**Background**

A supplier of teaching equipment sells benchtop machines to vocational schools, where learners write PLC programs for them. It needs a small automatic warehouse: a rack of twelve bays served by a stacker that travels, lifts and reaches in with a fork. The school brings its own PLC. Learners make mistakes, so wrong programs are part of normal use.

**Goals**

- Store and fetch flat-bottomed blocks of 60 x 40 mm, up to 45 mm high and 0.3 kg, in any bay.
- Move a block between the two bays farthest apart, from fork drawn back to fork drawn back, within 30 s.
- Run from the PLC or by hand.
- Let learners see every axis and its drive at work.
- Survive a wrong program without damage. No axis may press on a trapped hand with more than 100 N.
- Hold a raised block when the power fails.
- Have a stop that cuts all motor power while the PLC still sees its sensors.
- Let the school take off the mast and the fork for repair without cutting wires.

**Constraints**

- Volume: 100 a year.
- Space: a bench area of 900 x 800 mm, and 700 mm of height.
- Mass: 30 kg at most, for two people to carry.
- Mains: single-phase 220 V, 50 Hz, 100 W, by a standard IEC lead. No finger may reach a mains part.
- PLC: 24 V DC inputs and outputs, joined by the school's 37-way D-sub lead.
- Environment: a dry, heated classroom with light dust.
- Maker: a small machine and sheet-metal shop. It has no moulds or dies of its own, and one fitter builds each unit by hand.

---

**What the brief asks of the machine**

A block weighs 3 N, and a full shelf of four carries 12 N. The lift moves about 1.55 kg with carriage, fork and block, so 15 N. The hard cases are jams: a fork driven into a shelf, or a hand against the mast.

**Decisions**

1. **A narrow fork that rises through a gap.** A fork nearly as wide as the 60 mm block would leave it nothing to stand on. The nose is 20 wide and the shelf's gap 26, so 17 mm of block rests on each side. The nose enters 6 below the shelf's top and lifts the block 6 above it. The next shelf's front edge is 63 above, so a 45 mm block keeps 12.

2. **Four columns on three levels.** Columns are 94 apart and levels 86, so the stacker must cover 282 across and 172 + 12 up. The travel gives 316 and the lift 243 between rubber buffers.

3. **Screws for travel and lift.** On a belt the 15 N lift would sink at a power cut unless it had a brake. A Tr12 x 3 screw has a lead angle of atan(3 / (π x 10.5)) = 5.2°, near the friction angle of a well-greased steel screw in bronze, and the relays short the motor at rest. A 6 mm lead would double the speed, but its 10° would let the load drive the screw. At 400 rpm the axis makes 400 x 3 / 60 = 20 mm/s.

4. **A rack and pinion for the fork.** The farthest move needs four fork strokes of 80. At 20 mm/s they take 16 s; with 14.1 s of travel and 1.2 s of lifting, that is 31.3 s, too slow. A 24-tooth pinion of module 0.5 at 50 rpm gives 31 mm/s, and the move takes 25.6 s.

5. **Slip couplings limit the force.** The 5 W motors give 5 / 41.9 = 0.12 N m at 400 rpm. That is 88 N at the nut at 35% efficiency, and 103 N downwards with the lift's weight. Near stall they give several times as much. A friction coupling set to 0.04 N m limits the push to 29 N. With a well-greased screw of 50% that becomes 2π x 40 x 0.5 / 3 = 42 N, or 57 N downwards, where 0.09 N m would give 109 N. Lifting needs 15 x 3 / (2π x 0.35) = 20 N mm, half of the setting. The fork motor runs through 150 ohm and stalls at about 30 N.

6. **Two 10 mm rods per screw axis, 60 apart.** The fork runs beside the mast, 66 right of its screw. With the fork out, block and fork put about 0.86 N m on the travel rods. Taken as simply supported over 396, they let the nose droop about 1.3 mm, against the 6 mm it has. At the left column the rods' sag and the offset weight lean the mast by about 0.4 mm at the top shelf. The fork has 3 a side in the gap, of which the stop may use 2.

7. **One drive for both screws.** End plate, housing, coupling, motor and bearings are the same. Two 608 bearings locate the driven end, and a third lets the far end float. The lift motor stands in line on top. This brings the machine to 616 with its wires, so no belt is needed to fold the drive. A clear window shows each coupling.

8. **A fork bar on a miniature rail.** The 6061 bar is 35 x 8, narrowed to 20 for the gap. When the lift jams downwards, 57 N at the nose's tip, 145 mm from the guide block, gives 8.3 N m. With slot, rack seat and screw hole taken off the section, that is about 29 MPa, far below yield. Block and rail are each screwed against one flank of a milled slot, which sets the gear mesh.

9. **A sensor at each stop, no encoders.** Encoders would need fast counter inputs. Nine slotted sensors need only plain inputs: four columns, three levels, two fork ends. The travel flag is 4 wide, so a column's sensor is dark within 2 of the bay's middle. The lift flag is 12 high, and its two edges mark the low and the high stop.

10. **Relays that forgive.** Six relays reverse the three motors. The travel works only with the fork drawn back, and the fork stops itself at both ends, by hand too. Limit switches open the screw motors' leads before the buffers. The lift must move with the fork out, so there only the slip coupling protects the shelves. A seventh relay feeds all motors; the stop button drops it and leaves the sensors live.

11. **A slotted base.** A solid aluminium plate as thick as the planks, 25 mm, would weigh 36 kg. Seven hollow planks with T-slots at 25 pitch, between two 30 x 30 profiles, are light and let rack and travel unit be squared to each other.

12. **Mains in one place.** Inlet, cores and the wire entries of the supply's mains terminals lie under one hood. The terminals' screws must stay open until the cores are clamped, so a lid screwed to the hood covers them. The control box holds only 24 V.

**Making, at 100 a year**

- Stock 6063 profiles for base and rack, and flat bar for switch rails and risers: sawn, drilled, tapped, with a step milled on the risers.
- End plates, carriages, saddle, housings, fork bracket, bar and wall: milled 6061. The carriages' bores go right through, so they can be cut in one set-up.
- Shelves (5052, 2.66 thick), shelf brackets (steel), chain arm and control box: laser-cut and bent. Blade, nose, flags, motor plates and clear coupling guards: laser-cut flat.
- Post flanges and bearing spacers: turned. Brass pinion: hobbed. Steel gear rack: teeth milled.
- Mains hood and its lid: printed in nylon, as no mould pays.
- Bought: gearmotors, screws with nuts, rods, bearings, bushings, miniature guide, slip couplings, sensors, switches, drag chains, relays, 24 V supply, terminals and panel controls.

**Cables**

- One drag chain behind the travel unit carries all mast and fork wires; a second, behind the mast, carries the fork's.
- Keyed 12-way plugs at the mast's foot and under the fork bracket part the wiring.
- A 1.6 A slow fuse guards the 24 V side.

**Assembly and service**

1. Join planks and edge profiles, with slot nuts already in the slots.
2. Build the travel unit aside and set it on its risers. Tighten the left riser last, so that it finds its place from the unit.
3. Build the mast, add the fork drive, then fork, wall and blade.
4. Screw the mast's saddle to the travel carriage; two dowels locate it. Add chain arm and chains.
5. Build the rack aside, set it on the base and align it to the extended fork.
6. Fit control box, supply, terminals, hood, relays and ducts. Wire, then close the lids.
7. Test the sensors, measure coupling slip and earth, and run all twelve bays.

To take off the mast, part both plugs, unscrew the chain arm from the saddle and the second chain's end from the fork bracket, and undo the four screws beside the mast's foot. The fork comes off the lift carriage with its bracket, by its own plug, the chain's end and four screws.

**Check against the brief**

- Twelve bays, block of 60 x 40 x 45: met, with four columns on three levels and 12 mm free above a raised block.
- 0.3 kg: met by calculation. Lifting takes 20 of the coupling's 40 N mm, and the nose droops 1.3 of its 6 mm.
- Farthest move within 30 s: met by calculation, 25.6 s with travel and lift running together.
- PLC and hand operation: met, with selector and joysticks.
- Drives in view: met. The wall under the blade would hide the fork's pinion, so a window 12 wide and 4 high is milled into it beside the teeth, too low for a finger to enter.
- 100 N: to be tested. By calculation it is 42 N, or 57 N downwards, with a well-greased screw and both couplings at 0.04 N m.
- Wrong programs: to be tested, above all the lift with the fork out. A jam there twists each of the two lift bushings with 57 N x 221 mm / 2 = 6.3 N m, and the fork's small guide block with 57 N x 165 mm = 9.4 N m. The bushings are rated at about 7 N m. The fork's 66 mm offset adds 57 N x 66 mm / 2 = 1.9 N m at right angles to that, which makes 6.6 N m: too close to count on, so check them for play after the jam test. If they have any, the lift's coupling must be set lower. The block has a catalogue rating of about 18 N m.
- Holding at power failure: to be tested; there is no brake. If a raised block sinks, the lift needs one.
- Stop: missed. The seventh relay cuts all motor power and leaves the sensors live, but it is one ordinary relay, not a monitored safety circuit: if its contacts weld, the motors stay on. A safety relay with force-guided contacts and a two-channel stop button must take its place. Its room on the rail, the button's second channel, and the start and ready contacts have to be worked out.
- Mast and fork removable: met, as the two plugs part every wire that leads to them.
- Space: met, 770 x 700 on a bench area of 900 x 800, and 616 high where 700 is allowed.
- Mass: about 22 kg against 30, an estimate to be weighed.
- 100 W: running takes about 0.8 A x 24 V = 19 W. All motors starting together take 84 W before the supply's own loss; to be tested.
- 220 V by an IEC lead: met, with a 220 V supply behind a C14 inlet.
- Mains out of reach: to be tested with a test finger, above all at the supply's terminal screws. The hood alone would leave them open; its lid lies 1.5 mm above the terminals and keeps clear of the supply's vents.
- 37-way lead: met for a PLC whose input common can take +24 V and whose outputs switch +24 V. Others need an adapter, which isn't designed yet. This stays open: the buyer has to say which PLCs the schools use.
- Dust: the linear bushings are sealed, but screws and rods lie open and need wiping.

One more weak spot: a hand that holds the mast at its very top puts 42 N x 500 mm on the travel carriage, about 340 N on each bushing. That is nearly two thirds of their static rating.

**To do next**

The model that follows doesn't have the safety relay and its two-channel button yet. All three points hold up its release.

1. Rebuild the stop circuit.
2. Measure the push of each axis, then test the jam with the fork out and the hold at a power cut.
3. Try the mains hood and its lid with a test finger.

design.py (build123d, millimetres) builds the pieces and their assembly, and ends with product, the parts list, where each made piece names the folder of its shop programs. Its other words: bodies: what moves as one, the first standing still; joins: how the copies of a body hold; joints: a tree, each at 0 in the pose drawn; stops: copies that meet at the end of a range; couples: gears, screws, belts and cables; followers: pushed along until they touch; cables: drawn only; order: each copy with the way it comes from, and how far; show: about six seconds of the product at work; in_place: wound, tied or threaded where it sits; carries: the load of its use; yearly: how many are made in a year; spec: the ratings, loads, sizes and flows of such a product; drives: what moves each axis; tools: tool points with their payload; unit: two parts of one bought reducer or screw. Part 1 of 4:

FILE: design.py
"""Benchtop stacker store for PLC training: a rack of twelve bays, served by a travel, a lift and a fork axis.

x runs along the rack, y into it, z up; the origin is the front left corner of the base, on the bench.
"""
import math
from collections import namedtuple
from functools import cache

from build123d import *


X, Y, Z = Vector(1, 0, 0), Vector(0, 1, 0), Vector(0, 0, 1)
BOTH = (-1, 1)
UP, DOWN = (Align.CENTER, Align.CENTER, Align.MIN), (Align.CENTER, Align.CENTER, Align.MAX)

# ---------------------------------------------------------------- sizes

# Metric screws
PITCH = {2: 0.4, 3: 0.5, 4: 0.7, 5: 0.8, 8: 1.25, 16: 1.5}
CORE = {2: 1.6, 3: 2.5, 4: 3.3, 5: 4.2, 8: 6.8, 16: 14.5}
CLEARANCE = {3: 3.4, 4: 4.5, 5: 5.5, 8: 9}
COUNTERBORE = {3: 6.5, 4: 8, 5: 9.5, 8: 15}
COUNTERSINK = 2.24  # ISO 10642, times the thread
LEAD_IN = 0.5

# Dowels, ISO 2338: half their length is pressed into a carriage, and the rest slips into what is screwed to it
DOWEL_D, DOWEL_L, DOWEL_Y, DOWEL_FIT = 4, 12, 38, 0.02

# Base
TOP, FOOT_H, FOOT_D, FOOT_INSET = 40, 10, 20, 60
PLANKS, PLANK_L, PLANK_W, PLANK_H, PLANK_WALL = 7, 710, 100, 25, 1.8
SLOT_PITCH, SLOT_W, SLOT_ROOM, SLOT_DEPTH, SEAM = 25, 6.2, 11, 7, 2
PORT_YS, PORT_Z, GROOVE_W, GROOVE_DEPTH = (25, 75), 10, 6, 3
PROFILE, PROFILE_SLOT, PROFILE_LIP, PROFILE_DEPTH, CAP_T = 30, 8.2, 2, 9, 3
BASE_W, BASE_D = PLANK_L + 2 * PROFILE, PLANKS * PLANK_W
EDGE_L = BASE_D - 2 * CAP_T

# Rack
RACK_X, RACK_Y, RACK_W, RACK_TOP = 313, 600, 410, 495
FLANGE_D, FLANGE_T, FLANGE_HOLE_X, FLANGE_CHAMFER = 78, 8, 21, 1
POST_X, POST_L = (RACK_W - PROFILE) / 2, RACK_TOP - PROFILE - TOP - FLANGE_T
COLUMNS, COLUMN_PITCH, LEVELS, LEVEL_PITCH, FIRST_LEVEL = 4, 94, 3, 86, 252
SHELF_T, SHELF_D, SHELF_DROP, SHELF_LIP, SHELF_EAR, SHELF_EAR_W, SHELF_HOLE_Z = 2.66, 60, 23, 12, 17, 24, 11
GAP_W, GAP_D = 26, 49
ANGLE_T, ANGLE_LEG, ANGLE_TAB, ANGLE_HOLE_Z = 2.66, 27, 21, 14.5
SHELF_HALF, SHELF_Y = RACK_W / 2 - ANGLE_T - 0.5, RACK_Y - PROFILE / 2 - SHELF_D
GAP_XS = [(k - (COLUMNS - 1) / 2) * COLUMN_PITCH for k in range(COLUMNS)]
LEVEL_ZS = [FIRST_LEVEL + k * LEVEL_PITCH for k in range(LEVELS)]

# Screw axes. In an axis's own frame x runs to the motor from the drive plate's inner face, and -y is the front.
AXIS_Y, AXIS_Z, DRIVE_X, TRAVEL_SPAN, LIFT_SPAN = 350, 101, 456, 396, 318
MAST_X, LIFT_Z = 220, 272  # where the carriages stand
PLATE_T, PLATE_W, PLATE_H, PLATE_BOLT_Y, PLATE_BORE = 22, 104, 32, 18, 16
ROD_D, ROD_PLAY, ROD_Y, ROD_SEAT, ROD_THREAD = 10, 0.02, 30, 10, 12
TIE_Y, TIE_Z = 33, 10  # four M4 that hold a housing or the saddle to an end plate
BEARING_D, BEARING_BORE, BEARING_W, BEARING_RING = 22, 8, 7, 12.5  # 608
SCREW_D, SCREW_ROOT, SCREW_LEAD, SHAFT_D, SHAFT_FLAT = 12, 8.5, 3, 6, 2.5
SPIGOT_L, SPACER_D, SPACER_L, LOCKNUT_T = 2, 12, 2.5, 4
COLLAR_X = PLATE_T - SPIGOT_L - 2 * BEARING_W
NUT_D, NUT_L, NUT_FLANGE_D, NUT_FLANGE_T, NUT_HOLE = 18, 25, 36, 5, 10
BUSH_D, BUSH_L, LONG_BUSH_L, CIRCLIP_T = 19, 29, 55, 1.2  # LM10UU and LM10LUU
CARRIAGE_W, TRAVEL_CARRIAGE_L, LIFT_CARRIAGE_L = 84, 60, 41.4
BUFFER_BORE, BUFFER_D, BUFFER_L = 9.4, 18, 10  # stretched onto the rod
HOUSING_L, HOUSING_W, HOUSING_WALL, HOUSING_BORE, WINDOW_W, WINDOW_FLOOR, WINDOW_R = 35, 80, 5, 18, 36, 4, 7
GUARD_T, GUARD_W, GUARD_SCREW_XS, GUARD_SCREW_Y = 2, 64, (10, 25), 23
COUPLING_D, COUPLING_L, COUPLING_X, COUPLING_GRUB = 20, 25, 29, 4
SLIP_TORQUE, SCREW_EFFICIENCY = 0.04, (0.35, 0.5)  # N m at which a coupling slips, so that a jam harms no finger, shelf, guide or motor; a screw's least and greatest efficiency
MOTOR_PLATE_T, MOTOR_D, MOTOR_L, MOTOR_END, MOTOR_OFFSET, MOTOR_PCD, MOTOR_PILOT = 4.76, 37, 68, 4, 7, 31, 12
MOTOR_X = PLATE_T + HOUSING_L + MOTOR_PLATE_T
RISER_H, RISER_W, RISER_XS, RISER_BOLT_X = AXIS_Z - PLATE_H / 2 - TOP, 96, (-8, 22), 15.5
RISER_STEP, RISER_STEP_X = 1, 10  # the top is lowered beside the end plate, where the carriage runs out over it
SADDLE_H, SADDLE_CHANNEL, SADDLE_BOLT_X, SADDLE_BOLT_Y = 17, 2, 23, 16.5
SADDLE_Z = AXIS_Z + PLATE_H / 2
MAST_TOP = SADDLE_Z + SADDLE_H - SADDLE_CHANNEL + PLATE_T + LIFT_SPAN
TRAVEL_RANGE = (DRIVE_X - TRAVEL_SPAN + BUFFER_L + TRAVEL_CARRIAGE_L / 2 - MAST_X, DRIVE_X - BUFFER_L - TRAVEL_CARRIAGE_L / 2 - MAST_X)
LIFT_RANGE = (MAST_TOP - LIFT_SPAN + BUFFER_L + LONG_BUSH_L / 2 - LIFT_Z, MAST_TOP - BUFFER_L - LONG_BUSH_L / 2 - LIFT_Z)

# Switch rails, sensors and flags
RAIL_T, RAIL_H, RAIL_OFFSET = 10, 20, 4
RAIL_Y, RAIL_EDGE = -PLATE_W / 2, RAIL_OFFSET + RAIL_H / 2
FLAG_T, FLAG_W, FLAG_TONGUE, FLAG_REACH, FLAG_HOLE, FLAG_Y = 1.21, 20, 12, 12, 6, -37
FLAG_STEM, FLAG_CAM, FLAG_CAM_H = 4, 24, 2.5  # of the travel flag: the stem breaks a sensor's beam, and the cam at its tip passes below the beam
SENSOR_HOLE_X, SENSOR_HOLE_Y, SENSOR_EAR_T, SENSOR_GAP = 6.5, 12.5, 3, 3
SWITCH_L, SWITCH_H, SWITCH_T, SWITCH_HOLE_X, SWITCH_HOLE_Y, SWITCH_BEYOND = 20, 10, 6.4, 4.75, -2.1, 6
SWITCH_PRESSED = 9.4  # from the switch's holes to the flag's tip; the lever trips at 10.7 +-0.8, 3 before the buffer
SWITCH_Y = FLAG_Y - FLAG_REACH - SWITCH_PRESSED - SWITCH_HOLE_Y

# Fork. Its pieces have x = 0 on the blade's centre line, and the y of the whole machine.
# The blue blade stays on the carriage as the fork's cover. The bar runs out from under it, and its nose rises through a shelf's gap.
# The load is any flat-bottomed block of 60 x 40, up to 45 high and 0.3 kg, that lies across a gap
FORK_OFFSET, FORK_STROKE, FORK_OVERRUN, PICK_UP = 66, 80, 2, 12
FORK_RANGE = (-FORK_OVERRUN, FORK_STROKE + FORK_OVERRUN)
FORK_X, BRACKET_Z = MAST_X + FORK_OFFSET, LIFT_Z + 15
BLADE_T, BLADE_W, BLADE_YS, BLADE_CLIP, BLADE_TIP_W = 3.42, 54, (257, 463), 24, 26
WALL_T, WALL_H, WALL_BOLT_YS, PILLAR_Y = 7, 17, (316, 362), 429
BRACKET_LEFT, BRACKET_RIGHT, BRACKET_YS = PLATE_H / 2 - FORK_OFFSET, BLADE_W / 2, (AXIS_Y - CARRIAGE_W / 2, 435)
BRACKET_T, BRACKET_H, BRACKET_FLANGE, BRACKET_STEP, BRACKET_STEP_X, BRACKET_STEP_Y = 10, 33, 12, 3, -12, 423
BRACKET_BOLT_Y, BRACKET_BOLT_ZS, BRACKET_DOWEL_Z = 16.5, (-27.5, -15.5), -21.5
LAND, LAND_PLAY, LAND_LEAD_IN = 1, 0.2, 0.3  # the slots that locate guide block and rail, and the shoulder for the gear rack
# Block and rail are screwed down against one flank, the one that the pinion pushes them to. It sets the mesh, and all the play lies on the other side.
BLOCK_SLOT_X, RAIL_SLOT_X = LAND_PLAY / 2, -LAND_PLAY / 2
GUIDE_H, GUIDE_W, GUIDE_RAIL_H, GUIDE_PITCH, GUIDE_YS, GUIDE_HOLE_YS = 10, 9, 6.5, 20, (285, 435), (290, 330, 370, 430)  # MGN9H
BLOCK_Y, BLOCK_L, BLOCK_W, BLOCK_HOLE_X, BLOCK_HOLE_Y = 406, 40, 20, 7.5, 8
BLOCK_THREAD, BLOCK_COUNTERBORE = 3, 3.5  # the MGN9H block is tapped M3 x 3, and its screws stop short of that depth
BAR_T, BAR_W, BAR_NECK_W, BAR_YS, BAR_NECK_Y = 8, 35, 20, (262, 489), 440
NOSE_T, NOSE_YS, NOSE_HOLE_YS = 6.35, (466, 491), (472, 483)
BAR_Z = BRACKET_Z + GUIDE_H - 2 * LAND
LOAD_Y, LOAD_Z = sum(NOSE_YS) / 2, BAR_Z + BAR_T + NOSE_T  # the middle of the face that carries, with the fork drawn back
FORK_FLAG_Y, FORK_SENSOR_X, FORK_TRIP = 327, -18.7, 1  # the sensors cut the motor 1 before each end of the stroke, 3 before the buffers
STOP_X, STOP_HEAD, STOP_PIN_D, STOP_PIN_L, FORK_BUFFER_D, FORK_BUFFER_L = -7.5, 5.5, 3, 14, 5, 8
MODULE, PINION_TEETH, BACKLASH, PINION_FACE, PINION_HUB_D, PINION_HUB_L = 0.5, 24, 0.05, 4.2, 10, 4.5
GEAR_RACK_X, GEAR_RACK_W, GEAR_RACK_T, GEAR_RACK_GAPS, GEAR_RACK_L, GEAR_RACK_HOLE = 11, 8, 4, 61, 100, 3.3
PINION_X, PINION_Y, PINION_Z = GEAR_RACK_X + GEAR_RACK_W - MODULE + MODULE * PINION_TEETH / 2, 385, 0.5
GEAR_RACK_Y = PINION_Y - 25 * math.pi * MODULE  # the middle gap; another gap faces the pinion
SMALL_MOTOR_D, SMALL_MOTOR_L, SMALL_MOTOR_END, SMALL_MOTOR_FLOOR, SMALL_MOTOR_PILOT, SMALL_MOTOR_HOLE, SMALL_SHAFT_D = 25, 43, 10, 3, 7, 8.5, 4

# Plug and socket at the mast's foot and under the fork bracket
PLUG_W, PLUG_H, PLUG_L, RECEPTACLE_L, PLUG_EAR_T, PLUG_HOLE_X, PLUG_HOLE_Y, PLUG_PITCH = 14, 7, 12, 18, 2, 4.5, 10.5, 2.3
MAST_PLUG_Z, FORK_PLUG_Y, LEAD_HOLE_D = 13.5, 387, 6.8

# Drag chains
CHAIN_W, CHAIN_H, CHAIN_WALL, CHAIN_R, CHAIN_PITCH, CHAIN_END, CHAIN_HOLE_X, CHAIN_HOLE_Y = 27, 15, 2, 32, 20, 30, 7, 6
TRAVEL_LOOP, TRAVEL_LINKS = Vector(305, 469, TOP + CHAIN_H / 2 + CHAIN_R), (8, 5)  # links in the fixed and the moving run
LIFT_LOOP, LIFT_LINKS = Vector(MAST_X + PLATE_H / 2 - CHAIN_H / 2 - CHAIN_R, 421, 376), (4.5, 4.5)
ARM_T, ARM_R, ARM_HALF, ARM_BOLT_X, ARM_BOLT_Z, ARM_TOP = 4.76, 6, 20, 14, 8, 288  # behind the mast
ARM_SETBACK, ARM_CLEAR = 2, 4  # the deck ends under the end link and keeps clear beside the chain, so that the links bend down past it
ARM_Z = TRAVEL_LOOP.Z + CHAIN_R - CHAIN_H / 2 - ARM_T

# Wiring field
DUCT, DUCT_WALL, DUCT_SLOT, DUCT_PITCH = 30, 1.5, 4.4, 9
FRONT_DUCT_X, REAR_DUCT_X, DUCT_END_X, FRONT_DUCT_Y, REAR_DUCT_Y = 24, 50, 562, 32, 220
SIDE_DUCT_X = DUCT_END_X - DUCT / 2
DIN_XS, DIN_Y, DIN_W, DIN_H = (62, 507), 125, 35, 7.5  # EN 60715 rail
SUPPLY_X, SUPPLY_W, SUPPLY_YS, SUPPLY_H, SUPPLY_CROWN = 105, 54, (-48, 72), 78, 12
TERMINAL_X, TERMINAL_PITCH, TERMINAL_L, TERMINAL_H, TERMINAL_ENTRY = 136, 5.2, 42, 39, 14
# The row of 30, counted from 0: supply and motor poles, the sensor terminals, the coils, and the fork's resistor, which takes two places.
SUPPLY_TERMINAL, POLE_TERMINAL, SENSOR_TERMINAL, COIL_TERMINAL, RESISTOR_TERMINAL = 0, 2, 8, 21, 28
FUSE_W, FUSE_LEVER_L, FUSE_SHOULDER = 6.2, 26, 24  # the first of the row is a fuse terminal for +24 V
SIGNAL_ENTRY, TIERS = 21, ((31, 13), (41, 5))  # of the sensor terminals; (y, z) of their rear tiers for +24 V and 0 V
RELAYS, RELAY_X, RELAY_PITCH, SOCKET_H, SOCKET_WAYS = 7, 304, 27, 22, (-9, -3, 3, 9)
SOCKET_TIERS = ((26, 18), (36, 5.5))  # (y, z) of the upper and the lower entries

# Mains hood, beside the supply: all that carries 220 V lies in it. x = 0 is the inlet's seat, and z = 0 the base
HOOD_X, HOOD_Y, HOOD_YS, HOOD_H, HOOD_WALL, HOOD_FACE_T, HOOD_FOOT_T, HOOD_FOOT_W = 34, 175, (-27, 29.5), 36, 2, 7, 3, 15
CHIMNEY_W, CHIMNEY_KNEE, CHIMNEY_TOP, CHIMNEY_HEAD = 12.5, 69, 89, 15
INLET_W, INLET_H, INLET_DEPTH, INLET_HOLE, INSERT_D, INSERT_L = 47, 27, 26, 30, 4, 4

# Control box, about the middle of its plan. It holds nothing but 24 V.
BOX_X, BOX_Y, BOX_W, BOX_D, BOX_H, CHEEK_T, BOX_T = 672.5, 138, 123, 162, 70, 4.76, 1.52
BOX_HALF, COVER_HALF, COVER_H = BOX_W / 2 - CHEEK_T, BOX_D / 2 - 1, BOX_H - 1
BOX_LIP, BOX_LIP_HALF, CHEEK_SCREW_Y, CHEEK_SCREW_ZS = 16, 74, 62, (10, 59)
BUTTON_X, BUTTON_YS, STICK_X, STICK_YS, SELECTOR_Y = -31, (-59, -25, 8, 41), 24, (-48, 6), 48
BUTTON_D, STICK_D = 16, 22  # panel holes 16.2 and 22.3
GLAND_M, GLAND_Y, GLAND_Z = 16, -3, 38
PORT_HEIGHT, PORT_W, PORT_H, PORT_HOLE = 51, 56, 10, 31.75
CLINCH_HOLE, CLINCH_D, CLINCH_H = 4.2, 6.3, 1.5  # self-clinching nuts M3

# ---------------------------------------------------------------- features

Bore = namedtuple("Bore", "at way d depth through thread thread_depth seat seat_depth sink fit ream ream_depth", defaults=(True, 0, 0, 0, 0, 0, False, 0, 0))
Flange = namedtuple("Flange", "start end up outline windows", defaults=((),))
Sheet = namedtuple("Sheet", "t r outline flanges holes")


def clearance(m, at, way, depth, counterbore=0, sunk=False):
    """A through hole for a screw; at is its mouth on the side of the head."""
    return Bore(Vector(at), way, CLEARANCE[m], depth, seat=COUNTERBORE[m] if counterbore else 0, seat_depth=counterbore, sink=COUNTERSINK * m if sunk else 0)


def tapped(m, at, way, length, through=False):
    return Bore(Vector(at), way, CORE[m], length if through else length + 2 * PITCH[m], through, m, length)


def seat(d, at, way, depth, through=False):
    """An H7 bore with a lead-in."""
    return Bore(Vector(at), way, d, depth, through, sink=d + 2 * LEAD_IN, fit=True)


def pin_hole(d, fit, at, way, length):
    """A blind hole for a dowel of diameter d, reamed to d + fit."""
    return Bore(Vector(at), way, d - 0.2, length + 1, False, sink=d + 0.6, ream=d + fit, ream_depth=length)


def hole_section(hole):
    """(radius, depth) from the mouth down: countersink; counterbore, thread or reamed length; the hole; and the drill's point under a blind thread or dowel."""
    r, wide, deep = hole.d / 2, (hole.thread or hole.seat or hole.ream) / 2, hole.thread_depth or hole.seat_depth or hole.ream_depth
    if wide and deep >= hole.depth:
        r, wide = wide, 0
    top, point = wide or r, 0.3 * hole.d if (hole.thread or hole.ream) and not hole.through else 0
    mouth = [(hole.sink / 2, 0), (top, hole.sink / 2 - top)] if hole.sink else [(top, 0)]
    return [(0, 0), *mouth, *([(wide, deep), (r, deep)] if wide else []), (r, hole.depth), (0, hole.depth + point)]


def cut_holes(holes):
    add([Plane(hole.at, z_dir=hole.way) * Solid.revolve(outline_face(hole_section(hole), Plane.XZ), 360, Axis.Z) for hole in holes], mode=Mode.SUBTRACT)


def corners(outline):
    """For each (x, y) or (x, y, radius) of a closed outline: where its arc starts, its middle, its end, and the radius (negative if it turns right)."""
    points = [Vector(p[0], p[1]) for p in outline]
    for before, here, after, given in zip(points[-1:] + points, points, points[1:] + points[:1], outline):
        r = given[2] if len(given) > 2 else 0
        if not r:
            yield here, here, here, 0
            continue
        back, on = (before - here).normalized(), (after - here).normalized()
        half = math.acos(back.dot(on)) / 2
        middle = here + (back + on).normalized() * (r / math.sin(half) - r)
        yield here + back * (r / math.tan(half)), middle, here + on * (r / math.tan(half)), math.copysign(r, on.cross(back).Z)


def outline_face(outline, plane=Plane.XY, holes=()):
    def wire(points):
        arcs, edges = list(corners(points)), []
        for (start, middle, end, r), following in zip(arcs, arcs[1:] + arcs[:1]):
            if r:
                edges.append(Edge.make_three_point_arc(start, middle, end))
            if (following[0] - end).length > 1e-6:
                edges.append(Edge.make_line(end, following[0]))
        return Wire(edges)

    return plane * Face(wire(outline), [wire(hole) for hole in holes])


def prism(outline, length, plane=Plane.XY, mode=Mode.ADD, holes=()):
    """Extrudes an outline along its plane's normal."""
    extrude(outline_face(outline, plane, holes), length, dir=plane.z_dir, mode=mode)


def turned(outline, axis=Axis.Z):
    """Revolves (radius, z) about z, or (x, radius) about x."""
    revolve(outline_face(outline, Plane.XZ), axis)


def oblong(x0, x1, y0, y1, r=0):
    return [(x0, y0, r), (x1, y0, r), (x1, y1, r), (x0, y1, r)]


def mirrored(half):
    """The other half of an outline, on the far side of x = 0."""
    return [(-p[0], *p[1:]) for p in reversed(half)]


def spun(points, angle):
    cos, sin = math.cos(math.radians(angle)), math.sin(math.radians(angle))
    return [(p[0] * cos - p[1] * sin, p[0] * sin + p[1] * cos, *p[2:]) for p in points]


def block(x0, x1, y0, y1, z0, z1, mode=Mode.ADD, r=0):
    prism(oblong(x0, x1, y0, y1, r), z1 - z0, Plane.XY.offset(z0), mode)


def plain_flange(start, end, up, leg, r=2, windows=()):
    length = math.dist(start, end)
    return Flange(start, end, up, [(0, 0), (0, leg, r), (length, leg, r), (length, 0)], windows)


def fold(sheet):
    """The flat face of a sheet piece, then each bend and its flange. A flange's outline is measured along its edge, and on from the end of the bend."""
    prism(sheet.outline, sheet.t)
    for flange in sheet.flanges:
        start, end = Vector(flange.start), Vector(flange.end)
        along = (end - start).normalized()
        out, centre = along.cross(Z), start + Z * (sheet.t + sheet.r if flange.up > 0 else -sheet.r)
        edge = outline_face(oblong(0, (end - start).length, 0, sheet.t), Plane(start, x_dir=along, z_dir=out))
        revolve(edge, Axis(centre, along * -flange.up), 90)
        upright = Plane(centre + out * sheet.r, x_dir=along, z_dir=out * flange.up)
        extrude(outline_face(flange.outline, upright, flange.windows), sheet.t, dir=out)


# ---------------------------------------------------------------- base and rack

SLOT_YS = range(SLOT_PITCH, PLANK_W, SLOT_PITCH)


def plank_section():
    """Outline and hollows in (y, z): three T-slots, each on a web, and a screw port in the outer webs."""
    skin, neck, room, wall = PLANK_H - PLANK_WALL, SLOT_W / 2, SLOT_ROOM / 2, PLANK_WALL
    floor, low, high = PLANK_H - SLOT_DEPTH, (PLANK_H - GROOVE_W) / 2, (PLANK_H + GROOVE_W) / 2
    side = [(0, 0, 0.5), (0, low), (GROOVE_DEPTH, low, 0.5), (GROOVE_DEPTH, high, 0.5), (0, high), (0, PLANK_H - SEAM), (SEAM, PLANK_H)]
    slot = [(neck, PLANK_H, 0.4), (neck, skin), (room, skin), (room, floor, 0.4)]
    outline = [(PLANK_W - p[0], *p[1:]) for p in side]
    outline += [(y + p[0], *p[1:]) for y in reversed(SLOT_YS) for p in slot + mirrored(slot)] + side[::-1]

    def flank(y):
        """One side of a hollow, from the bottom up, measured from the web or side wall at y."""
        if y in (0, PLANK_W):
            rib = GROOVE_DEPTH + wall
            return [(wall, wall, 0.5), (wall, low - wall, 0.5), (rib, low - wall, 1), (rib, high + wall, 1), (wall, high + wall, 0.5), (wall, skin - 1), (wall + 1, skin)]
        boss = [(wall / 2, PORT_Z - 4.5), (4, PORT_Z - 2.5, 2), (4, PORT_Z + 2.5, 2), (wall / 2, PORT_Z + 4.5)] if y in PORT_YS else []
        return [(wall / 2, wall, 0.5), *boss, (wall / 2, floor - wall, 0.5), (room + wall, floor - wall, 1), (room + wall, skin, 0.5)]

    hollows = [[(y + SLOT_PITCH - p[0], *p[1:]) for p in flank(y + SLOT_PITCH)] + [(y + p[0], *p[1:]) for p in reversed(flank(y))] for y in range(0, PLANK_W, SLOT_PITCH)]
    ports = [oblong(y - CORE[5] / 2, y + CORE[5] / 2, PORT_Z - CORE[5] / 2, PORT_Z + CORE[5] / 2, CORE[5] / 2) for y in PORT_YS]
    return outline, hollows + ports


def profile_section():
    """30 x 30 profile with four slots of 8, corner hollows and a core for M8."""
    face, lip, floor, core = PROFILE / 2, PROFILE / 2 - PROFILE_LIP, PROFILE / 2 - PROFILE_DEPTH, CORE[8] / 2
    slot = [(PROFILE_SLOT / 2, face, 0.4), (PROFILE_SLOT / 2, lip), (PROFILE_SLOT, lip, 0.4), (PROFILE_SLOT, floor + 4, 0.4), (PROFILE_SLOT - 4, floor, 0.4)]
    side = [(face, face, 1.5), *slot, *mirrored(slot)]
    hollows = [spun(oblong(9.8, 13.3, 9.8, 13.3, 0.6), 90 * k) for k in range(4)]
    return [p for k in range(4) for p in spun(side, 90 * k)], hollows + [oblong(-core, core, -core, core, core)]


PLANK_HOLES = [tapped(5, (x, y, PORT_Z), way, 16) for x, way in ((0, X), (PLANK_L, -X)) for y in PORT_YS]
EDGE_HOLES = [clearance(5, (0, PROFILE / 2, k * PLANK_W + y - CAP_T), -Y, PROFILE - PROFILE_DEPTH, PROFILE_DEPTH) for k in range(PLANKS) for y in PORT_YS]
POST_HOLES = [tapped(8, (0, 0, z), way, 20) for z, way in ((0, Z), (POST_L, -Z))]
BEAM_HOLES = [clearance(8, (0, PROFILE / 2, RACK_W / 2 + side * POST_X), -Y, PROFILE - PROFILE_DEPTH, PROFILE_DEPTH) for side in BOTH]
FLANGE_BOLTS = [clearance(5, (i * FLANGE_HOLE_X, j * SLOT_PITCH, FLANGE_T), -Z, FLANGE_T) for i in BOTH for j in BOTH]
FLANGE_CENTRE = clearance(8, (0, 0, 0), Z, FLANGE_T, sunk=True)


def make_plank():
    outline, hollows = plank_section()
    with BuildPart() as plank:
        prism(outline, PLANK_L, Plane.YZ, holes=hollows)
        cut_holes(PLANK_HOLES)
    return plank.part


def profile(length, holes):
    outline, hollows = profile_section()
    with BuildPart() as bar:
        prism(outline, length, holes=hollows)
        cut_holes(holes)
    return bar.part


def make_edge_profile():
    return profile(EDGE_L, EDGE_HOLES)


def make_post():
    return profile(POST_L, POST_HOLES)


def make_beam():
    return profile(RACK_W, BEAM_HOLES)


def make_post_flange():
    r = FLANGE_D / 2
    with BuildPart() as flange:
        turned([(0, 0), (r, 0), (r, FLANGE_T - FLANGE_CHAMFER), (r - FLANGE_CHAMFER, FLANGE_T), (0, FLANGE_T)])
        cut_holes([FLANGE_CENTRE, *FLANGE_BOLTS])
    return flange.part


def shelf_sheet():
    """Five pads with a front flange each, four gaps for the fork bar, and a rear lip that stops the load. y = 0 is the front."""
    bend = 2 * SHELF_T
    front, rear, drop, lip, ear, width = bend, SHELF_D - bend, SHELF_DROP - bend, SHELF_LIP - bend, SHELF_EAR - bend, 2 * SHELF_HALF
    edges = [-SHELF_HALF, *(x + side * GAP_W / 2 for x in GAP_XS for side in BOTH), SHELF_HALF]
    outline, flanges = [], []
    for left, right in zip(edges[::2], edges[1::2]):
        if outline:
            outline += [(left - GAP_W, GAP_D, 2), (left, GAP_D, 2)]
        outline += [(left, front), (right, front)]
        flanges.append(plain_flange((left, front), (right, front), -1, drop, 3))
    back = [(0, 0), (0, ear, 2), (SHELF_EAR_W, ear, 2), (SHELF_EAR_W, lip, 2)]
    flanges.append(Flange((SHELF_HALF, rear), (-SHELF_HALF, rear), 1, back + [(width + p[0], *p[1:]) for p in mirrored(back)]))
    holes = [clearance(4, (side * POST_X, SHELF_D - SHELF_T, SHELF_HOLE_Z), Y, SHELF_T) for side in BOTH]
    return Sheet(SHELF_T, SHELF_T, outline + [(SHELF_HALF, rear), (-SHELF_HALF, rear)], flanges, holes)


def shelf_bracket_sheet():
    """The right-hand angle under a shelf, from its outer front corner; the rear tab is screwed to the post."""
    bend, relief = 2 * ANGLE_T, 1.5
    side, tab = ((-bend, 0), (-bend, SHELF_D - bend - relief)), ((-bend - relief, SHELF_D - bend), (-ANGLE_LEG, SHELF_D - bend))
    outline = [(-ANGLE_LEG, 0, 1), *side, (-bend - relief, SHELF_D - bend - relief), *tab]
    flanges = [plain_flange(*side, 1, ANGLE_LEG - bend, 1), plain_flange(*tab, 1, ANGLE_TAB - bend)]
    return Sheet(ANGLE_T, ANGLE_T, outline, flanges, [clearance(4, (-PROFILE / 2, SHELF_D - ANGLE_T, ANGLE_HOLE_Z), Y, ANGLE_T)])


SHELF, SHELF_BRACKET = shelf_sheet(), shelf_bracket_sheet()


def sheet_piece(sheet):
    with BuildPart() as piece:
        fold(sheet)
        cut_holes(sheet.holes)
    return piece.part


def make_shelf():
    return sheet_piece(SHELF)


def make_right_shelf_bracket():
    return sheet_piece(SHELF_BRACKET)


def make_left_shelf_bracket():
    with BuildPart() as bracket:
        add(make_right_shelf_bracket())
        mirror(about=Plane.YZ, mode=Mode.REPLACE)
    return bracket.part


# ---------------------------------------------------------------- screw axes

TIE_SPOTS = [(i * TIE_Y, j * TIE_Z) for i in BOTH for j in BOTH]


def plate_bolts(out):
    """Two M5 across an end plate whose outer face looks along out * x."""
    return [clearance(5, (out * PLATE_T / 2, side * PLATE_BOLT_Y, PLATE_H / 2), -Z, PLATE_H, 5.5) for side in BOTH]


def rod_screws(out):
    return [clearance(5, (out * PLATE_T, side * ROD_Y, 0), X * -out, PLATE_T - ROD_SEAT, 5.5) for side in BOTH]


def plate_holes(out):
    rods = [seat(ROD_D, (0, side * ROD_Y, 0), X * out, ROD_SEAT) for side in BOTH]
    ties = [tapped(4, (out * PLATE_T, y, z), X * -out, 11.5) for y, z in TIE_SPOTS]
    return [*rods, *rod_screws(out), *ties, *plate_bolts(out), tapped(4, (out * PLATE_T / 2, RAIL_Y, 0), Y, 8)]


DRIVE_PLATE_HOLES = [*plate_holes(1), Bore(X * PLATE_T, -X, PLATE_BORE, PLATE_T), seat(BEARING_D, X * PLATE_T, -X, PLATE_T - COLLAR_X)]
IDLE_PLATE_HOLES = [*plate_holes(-1), Bore(Vector(), -X, PLATE_BORE, PLATE_T), seat(BEARING_D, (0, 0, 0), -X, BEARING_W + 2)]
PLATE_OUTLINE = oblong(-PLATE_W / 2, PLATE_W / 2, -PLATE_H / 2, PLATE_H / 2, 1)


def make_drive_plate():
    with BuildPart() as plate:
        prism(PLATE_OUTLINE, PLATE_T, Plane.YZ)
        cut_holes(DRIVE_PLATE_HOLES)
    return plate.part


def make_idle_plate():
    with BuildPart() as plate:
        prism(PLATE_OUTLINE, PLATE_T, Plane.YZ.offset(-PLATE_T))
        cut_holes(IDLE_PLATE_HOLES)
    return plate.part


def rod_holes(span):
    return [tapped(5, (0, 0, z), way, ROD_THREAD) for z, way in ((0, Z), (span + 2 * ROD_SEAT, -Z))]


def guide_rod(span):
    """Bought hardened and ground, cut to length and tapped."""
    with BuildPart() as rod:
        Cylinder((ROD_D - ROD_PLAY) / 2, span + 2 * ROD_SEAT, align=UP)
        chamfer(rod.edges().filter_by(GeomType.CIRCLE), LEAD_IN)
        cut_holes(rod_holes(span))
    return rod.part


def make_travel_rod():
    return guide_rod(TRAVEL_SPAN)


def make_lift_rod():
    return guide_rod(LIFT_SPAN)


SPACER_BORE = BEARING_BORE + 0.2


def make_bearing_spacer():
    with BuildPart() as spacer:
        Cylinder(SPACER_D / 2, SPACER_L, align=UP)
        Cylinder(SPACER_BORE / 2, SPACER_L, align=UP, mode=Mode.SUBTRACT)
    return spacer.part


# The housing's spigot enters the bearing seat and clamps the outer rings; x = 0 is its face on the drive plate.
HOUSING_OUTLINE = oblong(-HOUSING_W / 2, HOUSING_W / 2, -PLATE_H / 2, PLATE_H / 2, 2)
SPIGOT_D = BEARING_D - 0.04
HOUSING_WINDOW = [(HOUSING_WALL, -WINDOW_W / 2, WINDOW_R), (HOUSING_L, -WINDOW_W / 2), (HOUSING_L, WINDOW_W / 2), (HOUSING_WALL, WINDOW_W / 2, WINDOW_R)]
GUARD_SPOTS = [(x, side * GUARD_SCREW_Y) for x in GUARD_SCREW_XS for side in BOTH]
HOUSING_HOLES = [
    Bore(X * -SPIGOT_L, X, HOUSING_BORE, SPIGOT_L + HOUSING_WALL),
    *(Bore(Vector(0, y, z), X, 4.8, HOUSING_L) for y, z in TIE_SPOTS),
    *(tapped(4, (x, y, PLATE_H / 2), -Z, 7.5) for x, y in GUARD_SPOTS),
]


def make_drive_housing():
    with BuildPart() as housing:
        prism(HOUSING_OUTLINE, HOUSING_L, Plane.YZ)
        turned([(0, 0), (0, SPIGOT_D / 2), (LEAD_IN - SPIGOT_L, SPIGOT_D / 2), (-SPIGOT_L, SPIGOT_D / 2 - LEAD_IN), (-SPIGOT_L, 0)], Axis.X)
        prism(HOUSING_WINDOW, PLATE_H - WINDOW_FLOOR, Plane.XY.offset(WINDOW_FLOOR - PLATE_H / 2), Mode.SUBTRACT)
        cut_holes(HOUSING_HOLES)
    return housing.part


# Face of a 37 mm spur gearhead: pilot 12, lying 7 off the body's centre, and six M3 on a circle of 31, of which the plate takes four.
MOTOR_SPOTS = [(MOTOR_OFFSET + x, y) for k in range(6) for x, y in spun([(0, MOTOR_PCD / 2)], 60 * k)]
MOTOR_BOLTS = [clearance(3, (x, y, 0), Z, MOTOR_PLATE_T, sunk=True) for k, (x, y) in enumerate(MOTOR_SPOTS) if k % 3]
HOUSING_BOLTS = [clearance(4, (x, y, MOTOR_PLATE_T), -Z, MOTOR_PLATE_T) for x, y in TIE_SPOTS]
MOTOR_PLATE = Sheet(MOTOR_PLATE_T, 0, HOUSING_OUTLINE, (), [*MOTOR_BOLTS, *HOUSING_BOLTS, Bore(Z * MOTOR_PLATE_T, -Z, MOTOR_PILOT, MOTOR_PLATE_T, fit=True)])
GUARD = Sheet(GUARD_T, 0, oblong(1, HOUSING_L - 1, -GUARD_W / 2, GUARD_W / 2, 3), (), [clearance(4, (x, y, GUARD_T), -Z, GUARD_T) for x, y in GUARD_SPOTS])


def make_motor_plate():
    return sheet_piece(MOTOR_PLATE)


def make_coupling_guard():
    return sheet_piece(GUARD)


def carriage_outline(length):
    return oblong(-length / 2, length / 2, -CARRIAGE_W / 2, CARRIAGE_W / 2, 1)


def carriage_holes(length, side):
    """side: the face along z that carries the flag. The nut's flange lies on the end -side * x."""
    end, way = -side * length / 2, X * side
    bores = [seat(d, (end, y, 0), way, length, True) for d, y in ((NUT_D, 0), (BUSH_D, -ROD_Y), (BUSH_D, ROD_Y))]
    nut = [tapped(4, (end, i * NUT_HOLE, j * NUT_HOLE), way, 8.5) for i in BOTH for j in BOTH]
    return [*bores, *nut, *(tapped(3, (i * FLAG_HOLE, FLAG_Y, side * PLATE_H / 2), Z * -side, 5.6) for i in BOTH)]


SADDLE_DOWEL_SPOTS = [(side * SADDLE_BOLT_X, side * DOWEL_Y) for side in BOTH]
TRAVEL_DOWELS = [pin_hole(DOWEL_D, -DOWEL_FIT, (x, y, PLATE_H / 2), -Z, DOWEL_L / 2) for x, y in SADDLE_DOWEL_SPOTS]
LIFT_DOWELS = [pin_hole(DOWEL_D, -DOWEL_FIT, (BRACKET_Z + BRACKET_DOWEL_Z - LIFT_Z, side * DOWEL_Y, -PLATE_H / 2), Z, DOWEL_L / 2) for side in BOTH]
TRAVEL_CARRIAGE_HOLES = [
    *carriage_holes(TRAVEL_CARRIAGE_L, -1), *TRAVEL_DOWELS,
    *(tapped(4, (i * SADDLE_BOLT_X, j * SADDLE_BOLT_Y, PLATE_H / 2), -Z, 9.5) for i in BOTH for j in BOTH),
]
LIFT_CARRIAGE_HOLES = [
    *carriage_holes(LIFT_CARRIAGE_L, 1), *LIFT_DOWELS,
    *(tapped(4, (BRACKET_Z + z - LIFT_Z, j * BRACKET_BOLT_Y, -PLATE_H / 2), Z, 9.5) for z in BRACKET_BOLT_ZS for j in BOTH),
]


def carriage(length, holes):
    with BuildPart() as body:
        prism(carriage_outline(length), PLATE_H, Plane.XY.offset(-PLATE_H / 2))
        cut_holes(holes)
    return body.part


def make_travel_carriage():
    return carriage(TRAVEL_CARRIAGE_L, TRAVEL_CARRIAGE_HOLES)


def make_lift_carriage():
    return carriage(LIFT_CARRIAGE_L, LIFT_CARRIAGE_HOLES)


# The mast's foot stands in the saddle's channel.
CHANNEL_W = PLATE_H + 0.1
SADDLE_OUTLINE = oblong(-TRAVEL_CARRIAGE_L / 2, TRAVEL_CARRIAGE_L / 2, -PLATE_W / 2, PLATE_W / 2, 2)
SADDLE_CHANNEL_OUTLINE = oblong(-CHANNEL_W / 2, CHANNEL_W / 2, -PLATE_W / 2, PLATE_W / 2)
SADDLE_BOLTS = [clearance(4, (i * SADDLE_BOLT_X, j * SADDLE_BOLT_Y, SADDLE_H), -Z, SADDLE_H, 5) for i in BOTH for j in BOTH]
MAST_BOLTS = [clearance(4, (x, y, 0), Z, SADDLE_H - SADDLE_CHANNEL, 5) for y, x in TIE_SPOTS]
SADDLE_HOLES = [
    *SADDLE_BOLTS, *MAST_BOLTS,
    *(pin_hole(DOWEL_D, DOWEL_FIT, (x, y, 0), Z, DOWEL_L / 2 + 1) for x, y in SADDLE_DOWEL_SPOTS),
    *(tapped(4, (side * ARM_BOLT_X, PLATE_W / 2, ARM_BOLT_Z), -Y, 8.5) for side in BOTH),
    *(tapped(3, (-TRAVEL_CARRIAGE_L / 2, side * PLUG_HOLE_X, MAST_PLUG_Z), X, 5.6) for side in BOTH),
]


def make_saddle():
    with BuildPart() as saddle:
        prism(SADDLE_OUTLINE, SADDLE_H)
        prism(SADDLE_CHANNEL_OUTLINE, SADDLE_CHANNEL, Plane.XY.offset(SADDLE_H - SADDLE_CHANNEL), Mode.SUBTRACT)
        cut_holes(SADDLE_HOLES)
    return saddle.part


# A length of flat bar. Its screws into the base stand beside the end plate, in holes that let it be squared to the rack.
RISER_STEP_OUTLINE, RISER_STEP_Z = oblong(RISER_STEP_X, RISER_XS[1], -RISER_W / 2, RISER_W / 2), RISER_H - RISER_STEP
RISER_BOLTS = [clearance(5, (RISER_BOLT_X, side * SLOT_PITCH, RISER_STEP_Z), -Z, RISER_STEP_Z, 5)._replace(d=6) for side in BOTH]
RISER_HOLES = RISER_BOLTS + [tapped(5, (0, side * PLATE_BOLT_Y, RISER_H), -Z, 10.5) for side in BOTH]


def make_riser():
    with BuildPart() as riser:
        block(*RISER_XS, -RISER_W / 2, RISER_W / 2, 0, RISER_H)
        prism(RISER_STEP_OUTLINE, RISER_STEP, Plane.XY.offset(RISER_STEP_Z), Mode.SUBTRACT)
        cut_holes(RISER_HOLES)
    return riser.part


# A rail lies in its axis's frame. side: the way along z that its sensors hang; stations: where they are; ends: the carriage at its buffers; cam: the width of the flag's tip.
Rail = namedtuple("Rail", "span side stations ends cam")
BAY_TRAVELS = [RACK_X + x - FORK_X for x in GAP_XS]
BAY_LIFTS = [z - PICK_UP / 2 - LOAD_Z for z in LEVEL_ZS]  # the nose enters 6 below the load, and lifts it 6 off the shelf
# A column's sensor is dark within 2 of the bay's middle. The lift stops on its flag's upper edge under the load, and on the lower one with it raised.
TRAVEL_RAIL = Rail(TRAVEL_SPAN, -1, [MAST_X + x - DRIVE_X for x in BAY_TRAVELS], [MAST_X + x - DRIVE_X for x in TRAVEL_RANGE], FLAG_CAM)
LIFT_RAIL = Rail(LIFT_SPAN, 1, [LIFT_Z + z + PICK_UP / 2 - MAST_TOP for z in BAY_LIFTS], [LIFT_Z + z - MAST_TOP for z in LIFT_RANGE], FLAG_TONGUE)


def sensor_places(rail):
    return [Location(Plane((x, RAIL_Y, rail.side * (PLATE_H + FLAG_T) / 2), x_dir=X * rail.side, z_dir=Y)) for x in rail.stations]


def switch_places(rail):
    return [Pos(x + way * (rail.cam / 2 + SWITCH_BEYOND), SWITCH_Y, rail.side * (RAIL_EDGE + SWITCH_T / 2)) * Rot(0, 90 + 90 * way, 0) for x, way in zip(rail.ends, BOTH)]


def rail_bolts(rail):
    return [clearance(4, (x, RAIL_Y - RAIL_T, 0), Y, RAIL_T) for x in (-rail.span - PLATE_T / 2, PLATE_T / 2)]


def switch_holes(rail):
    return [tapped(2, (place.position.X + i * SWITCH_HOLE_X, place.position.Y + SWITCH_HOLE_Y, rail.side * RAIL_EDGE), Z * -rail.side, 6.5) for place in switch_places(rail) for i in BOTH]


def rail_holes(rail):
    sensors = [tapped(3, (place * Pos(i * SENSOR_HOLE_X, SENSOR_HOLE_Y)).position, -Y, 6) for place in sensor_places(rail) for i in BOTH]
    return rail_bolts(rail) + sensors + switch_holes(rail)


def switch_rail(rail):
    middle = rail.side * RAIL_OFFSET
    with BuildPart() as bar:
        block(-rail.span - PLATE_T, PLATE_T, RAIL_Y - RAIL_T, RAIL_Y, middle - RAIL_H / 2, middle + RAIL_H / 2)
        cut_holes(rail_holes(rail))
    return bar.part


def make_travel_rail():
    return switch_rail(TRAVEL_RAIL)


def make_lift_rail():
    return switch_rail(LIFT_RAIL)


def flag_sheet(cam, stem):
    """cam: the width of its tip, which presses the limit levers; stem: its width where it breaks a sensor's beam."""
    tip = [(cam / 2 - 1.5, -FLAG_REACH), (cam / 2, 1.5 - FLAG_REACH)]
    waist = [(cam / 2, FLAG_CAM_H - FLAG_REACH), (stem / 2, FLAG_CAM_H - FLAG_REACH, 0.8)] if stem < cam else []
    half = [*tip, *waist, (stem / 2, -4, 0.8), (FLAG_W / 2, -4, 1), (FLAG_W / 2, 3.2, 1)]
    return Sheet(FLAG_T, 0, half + mirrored(half), (), [clearance(3, (side * FLAG_HOLE, 0, FLAG_T), -Z, FLAG_T) for side in BOTH])


FLAG, TRAVEL_FLAG = flag_sheet(FLAG_TONGUE, FLAG_TONGUE), flag_sheet(FLAG_CAM, FLAG_STEM)


def make_flag():
    return sheet_piece(FLAG)


def make_travel_flag():
    return sheet_piece(TRAVEL_FLAG)


def chain_end(links):
    """How far the middle of an end link lies from the centre of the loop."""
    return links * CHAIN_PITCH + CHAIN_END / 2


def chain_arm_sheet():
    """Hangs on the back of the saddle. Its deck carries the travel chain's moving end, its upright the lift chain's fixed end. x and y are the saddle's."""
    bend = ARM_T + ARM_R
    face = LIFT_LOOP.X - CHAIN_R - CHAIN_H / 2 - MAST_X
    front, left, rear = PLATE_W / 2 + bend, face + ARM_R, TRAVEL_LOOP.Y + CHAIN_W / 2 - AXIS_Y
    lift_y, end_x, bolt_z = LIFT_LOOP.Y - AXIS_Y, TRAVEL_LOOP.X - chain_end(TRAVEL_LINKS[1]) - MAST_X, SADDLE_Z + ARM_BOLT_Z - ARM_Z
    leg, upright = ((-ARM_HALF, front), (ARM_HALF, front)), ((left, rear), (left, front))
    deck_end = end_x + CHAIN_END / 2 - ARM_SETBACK
    outline = [*leg, (ARM_HALF, rear - 2 * CHAIN_W, 6), (deck_end, rear - CHAIN_W - ARM_CLEAR, 6), (deck_end, rear, 4), *upright]
    top, foot, near, far = ARM_TOP - ARM_Z - bend, 16, rear - lift_y - CHAIN_W / 2, rear - lift_y + CHAIN_W / 2
    taper = [(0, 0), (0, foot, 10), (near, top - CHAIN_END, 20), (near, top, 4), (far, top, 4), (far, top - 2 * CHAIN_END, 20), (rear - front, foot, 20), (rear - front, 0)]
    flanges = [plain_flange(*leg, 1, bolt_z + 7 - bend), Flange(*upright, 1, taper)]
    holes = [clearance(4, (side * ARM_BOLT_X, PLATE_W / 2 + ARM_T, bolt_z), -Y, ARM_T) for side in BOTH]
    holes += [tapped(4, (face, lift_y - CHAIN_HOLE_Y, LIFT_LOOP.Z - chain_end(LIFT_LINKS[0]) + side * CHAIN_HOLE_X - ARM_Z), -X, ARM_T, True) for side in BOTH]
    holes += [tapped(4, (end_x + side * CHAIN_HOLE_X, rear - CHAIN_W / 2 + CHAIN_HOLE_Y, ARM_T), -Z, ARM_T, True) for side in BOTH]
    return Sheet(ARM_T, ARM_R, outline, flanges, holes)


CHAIN_ARM = chain_arm_sheet()


def make_chain_arm():
    return sheet_piece(CHAIN_ARM)


# ---------------------------------------------------------------- fork

LOBE = SMALL_MOTOR_D / 2 + 3.5
BRACKET_OUTLINE = [
    (BRACKET_LEFT, BRACKET_YS[0]), (BRACKET_RIGHT, BRACKET_YS[0], 3), (BRACKET_RIGHT, PINION_Y - LOBE, 7), (PINION_X + LOBE, PINION_Y - LOBE + 5, 8),
    (PINION_X + LOBE, PINION_Y + LOBE - 5, 8), (BRACKET_RIGHT, PINION_Y + LOBE, 7), (BRACKET_RIGHT, BRACKET_YS[1], 3), (BRACKET_LEFT, BRACKET_YS[1]),
]
BRACKET_HOLLOW = oblong(BRACKET_LEFT + BRACKET_FLANGE, PINION_X + LOBE, *BRACKET_YS)
BRACKET_STEP_OUTLINE = [(BRACKET_LEFT, BRACKET_YS[0]), (BRACKET_STEP_X, BRACKET_YS[0]), (BRACKET_STEP_X, BRACKET_STEP_Y, 7), (BRACKET_LEFT, BRACKET_STEP_Y)]
FORK_SENSORS = [Pos(FORK_SENSOR_X, FORK_FLAG_Y + y + way * (FLAG_TONGUE / 2 - FORK_TRIP), -BRACKET_STEP) * Rot(0, 0, 90) for y, way in zip((0, FORK_STROKE), BOTH)]
FORK_SENSOR_SPOTS = [(place * Pos(i * SENSOR_HOLE_X, SENSOR_HOLE_Y)).position for place in FORK_SENSORS for i in BOTH]
BRACKET_BOLTS = [clearance(4, (BRACKET_LEFT + BRACKET_FLANGE, AXIS_Y + j * BRACKET_BOLT_Y, z), -X, BRACKET_FLANGE) for z in BRACKET_BOLT_ZS for j in BOTH]
CHAIN_HOLES = [tapped(4, (BRACKET_LEFT, LIFT_LOOP.Y + CHAIN_HOLE_Y, LIFT_LOOP.Z - chain_end(LIFT_LINKS[1]) + side * CHAIN_HOLE_X - BRACKET_Z), X, 7.5) for side in BOTH]
BLOCK_BOLTS = [clearance(3, (i * BLOCK_HOLE_X, BLOCK_Y + j * BLOCK_HOLE_Y, -BRACKET_T), Z, BRACKET_T - LAND, BLOCK_COUNTERBORE) for i in BOTH for j in BOTH]
SMALL_MOTOR_BOLTS = [clearance(3, (PINION_X, PINION_Y + j * SMALL_MOTOR_HOLE, 0), -Z, SMALL_MOTOR_FLOOR, sunk=True) for j in BOTH]
SMALL_MOTOR_POCKET = SMALL_MOTOR_D + 0.6
# Two screw heads under the bar meet rubber sleeves on pins, which stand just clear of the guide block's end caps.
STOP_PINS = [pin_hole(STOP_PIN_D, -DOWEL_FIT, (STOP_X, BLOCK_Y + side * (BLOCK_L + FORK_BUFFER_D + 1) / 2, -LAND), -Z, STOP_PIN_L - FORK_BUFFER_L) for side in BOTH]
STOP_YS = [pin.at.Y + side * (FORK_BUFFER_D + STOP_HEAD) / 2 - stroke for pin, side, stroke in zip(STOP_PINS, BOTH, FORK_RANGE[::-1])]
BLADE_BOLT_X = BRACKET_RIGHT - WALL_T / 2
WALL_SPOTS, PILLAR_SPOTS = [(BLADE_BOLT_X, y) for y in WALL_BOLT_YS], [(side * BLADE_BOLT_X, PILLAR_Y) for side in BOTH]
BLADE_BOLTS = [clearance(3, (x, y, -BRACKET_T), Z, BRACKET_T) for x, y in WALL_SPOTS + PILLAR_SPOTS]
FORK_PLUG_X = BRACKET_LEFT + BRACKET_FLANGE / 2
LEAD_HOLE = Bore(Vector(FORK_PLUG_X + PLUG_HOLE_Y, AXIS_Y, -BRACKET_STEP), -Z, LEAD_HOLE_D, BRACKET_T - BRACKET_STEP)
PLUG_HOLES = [tapped(3, (FORK_PLUG_X, FORK_PLUG_Y + side * PLUG_HOLE_X, -BRACKET_H), Z, 5.6) for side in BOTH]

BRACKET_HOLES = [
    *BRACKET_BOLTS, *CHAIN_HOLES, *BLOCK_BOLTS, *BLADE_BOLTS, *STOP_PINS, LEAD_HOLE, *PLUG_HOLES, *SMALL_MOTOR_BOLTS,
    Bore(Vector(PINION_X, PINION_Y, 0), -Z, SMALL_MOTOR_PILOT, SMALL_MOTOR_FLOOR, fit=True),
    *(seat(DOWEL_D + DOWEL_FIT, (BRACKET_LEFT, AXIS_Y + side * DOWEL_Y, BRACKET_DOWEL_Z), X, BRACKET_FLANGE, True) for side in BOTH),
    *(tapped(3, at, -Z, BRACKET_T - BRACKET_STEP, True) for at in FORK_SENSOR_SPOTS),
]


def cut_land(width, x, way, ys):
    """A slot along y, with its middle at x, that locates a part of the guide. It goes up (1) or down (-1) from z = 0."""
    half = (width + LAND_PLAY) / 2
    side = [(half + LAND_LEAD_IN, 0), (half, way * LAND_LEAD_IN), (half, way * LAND)]
    prism([(x + across, z) for across, z in side + mirrored(side)], ys[1] - ys[0], Plane.XZ.offset(-ys[1]), Mode.SUBTRACT)


def make_fork_bracket():
    """A deck for guide, motor and sensors, on a flange. z = 0 is the deck."""
    with BuildPart() as bracket:
        prism(BRACKET_OUTLINE, BRACKET_H, Plane.XY.offset(-BRACKET_H))
        prism(BRACKET_HOLLOW, BRACKET_H - BRACKET_T, Plane.XY.offset(-BRACKET_H), Mode.SUBTRACT)
        prism(BRACKET_STEP_OUTLINE, BRACKET_STEP, Plane.XY.offset(-BRACKET_STEP), Mode.SUBTRACT)
        cut_land(BLOCK_W, BLOCK_SLOT_X, -1, BRACKET_YS)
        with Locations((PINION_X, PINION_Y, -SMALL_MOTOR_FLOOR)):
            Cylinder(SMALL_MOTOR_POCKET / 2, BRACKET_T, align=DOWN, mode=Mode.SUBTRACT)
        cut_holes(BRACKET_HOLES)
    return bracket.part


PINION_ROOM, PINION_ROOM_H = 16, 10
PINION_WINDOW_W, PINION_WINDOW_H, PINION_WINDOW_Z = 12, 4, PINION_Z + PINION_HUB_L  # beside the teeth, and too low for a finger
PINION_WINDOW = oblong(PINION_Y - PINION_WINDOW_W / 2, PINION_Y + PINION_WINDOW_W / 2, PINION_WINDOW_Z, PINION_WINDOW_Z + PINION_WINDOW_H, PINION_WINDOW_H / 2)
WALL_X, WALL_LOBE = BRACKET_RIGHT - WALL_T, PINION_ROOM / 2 + 2.5
WALL_OUTLINE = [
    (WALL_X, BRACKET_YS[0], 1), (BRACKET_RIGHT, BRACKET_YS[0], 3), (BRACKET_RIGHT, PINION_Y - WALL_LOBE - 4, 7),
    (PINION_X + WALL_LOBE, PINION_Y - WALL_LOBE + 4, 8), (PINION_X + WALL_LOBE, PINION_Y + WALL_LOBE, 8), (WALL_X, PINION_Y + WALL_LOBE, 1),
]
WALL_HOLES = [clearance(3, (x, y, 0), Z, WALL_H) for x, y in WALL_SPOTS]


def make_blade_wall():
    """Carries the blade beside the bar, and shuts in the pinion behind a window."""
    with BuildPart() as wall:
        prism(WALL_OUTLINE, WALL_H)
        with Locations((PINION_X, PINION_Y)):
            Cylinder(PINION_ROOM / 2, PINION_ROOM_H, align=UP, mode=Mode.SUBTRACT)
        prism(PINION_WINDOW, WALL_LOBE + 1, Plane.YZ.offset(PINION_X), Mode.SUBTRACT)
        cut_holes(WALL_HOLES)
    return wall.part


# The neck and the nose pass a shelf's gap with 3 to spare on each side.
BAR_HALF = [(BAR_W / 2, BAR_YS[0], 2), (BAR_W / 2, BAR_NECK_Y - 8, 4), (BAR_NECK_W / 2, BAR_NECK_Y, 8), (BAR_NECK_W / 2, BAR_YS[1], 2)]
BAR_OUTLINE = BAR_HALF + mirrored(BAR_HALF)
GEAR_RACK_SEAT = oblong(GEAR_RACK_X, BAR_W / 2, *BAR_YS)
GEAR_RACK_BOLTS = [clearance(3, (GEAR_RACK_HOLE, y, 0), Z, GEAR_RACK_T) for y in (-40, 0, 40)]
STOP_HOLES = [tapped(3, (STOP_X, y, 0), Z, BAR_T, True) for y in STOP_YS]
BAR_HOLES = [
    *STOP_HOLES,
    *(tapped(3, (0, y, LAND), Z, BAR_T - LAND, True) for y in (*GUIDE_HOLE_YS, *NOSE_HOLE_YS)),
    *(tapped(3, (GEAR_RACK_X + GEAR_RACK_HOLE, GEAR_RACK_Y + bolt.at.Y, LAND), Z, BAR_T - LAND, True) for bolt in GEAR_RACK_BOLTS),
    *(tapped(3, (-BAR_W / 2, FORK_FLAG_Y + j * FLAG_HOLE, BAR_T / 2), X, 5.6) for j in BOTH),
]
BLADE_HALF = [(BLADE_W / 2, BLADE_YS[0], 2), (BLADE_W / 2, BLADE_YS[1] - BLADE_CLIP, 3), (BLADE_TIP_W / 2, BLADE_YS[1], 2)]
BLADE = Sheet(BLADE_T, 0, BLADE_HALF + mirrored(BLADE_HALF), (), [tapped(3, (x, y, 0), Z, BLADE_T, True) for x, y in WALL_SPOTS + PILLAR_SPOTS])
NOSE_HALF = [(BAR_NECK_W / 2, NOSE_YS[0], 1), (BAR_NECK_W / 2, NOSE_YS[1], 4)]
NOSE = Sheet(NOSE_T, 0, NOSE_HALF + mirrored(NOSE_HALF), (), [clearance(3, (0, y, NOSE_T), -Z, NOSE_T, sunk=True) for y in NOSE_HOLE_YS])


def make_fork_bar():
    with BuildPart() as bar:
        prism(BAR_OUTLINE, BAR_T)
        cut_land(GUIDE_W, RAIL_SLOT_X, 1, BAR_YS)
        prism(GEAR_RACK_SEAT, LAND, mode=Mode.SUBTRACT)
        cut_holes(BAR_HOLES)
    return bar.part


def make_fork_blade():
    return sheet_piece(BLADE)


def make_fork_nose():
    return sheet_piece(NOSE)


PRESSURE = math.radians(20)
PINION_D = MODULE * (PINION_TEETH + 2)
PINION_GRUB = tapped(3, (PINION_HUB_D / 2, 0, PINION_HUB_L / 2), -X, PINION_HUB_D / 2 - 1, True)


def pinion_outline():
    pitch = MODULE * PINION_TEETH / 2
    base, root = pitch * math.cos(PRESSURE), pitch - 1.25 * MODULE

    def half_angle(r):
        roll = math.acos(min(base / r, 1))
        return (math.pi * MODULE / 2 - BACKLASH) / (2 * pitch) + math.tan(PRESSURE) - PRESSURE - math.tan(roll) + roll

    radii = (root, base, pitch, pitch + MODULE / 2, PINION_D / 2)
    tooth = [(r * math.cos(half_angle(r)), side * r * math.sin(half_angle(r))) for side in BOTH for r in radii[::-side]]
    return [p for k in range(PINION_TEETH) for p in spun(tooth, 360 * k / PINION_TEETH)]


def make_pinion():
    with BuildPart() as pinion:
        Cylinder(PINION_HUB_D / 2, PINION_HUB_L, align=UP)
        prism(pinion_outline(), PINION_FACE, Plane.XY.offset(PINION_HUB_L))
        Cylinder(SMALL_SHAFT_D / 2, PINION_HUB_L + PINION_FACE, align=UP, mode=Mode.SUBTRACT)
        cut_holes([PINION_GRUB])
    return pinion.part
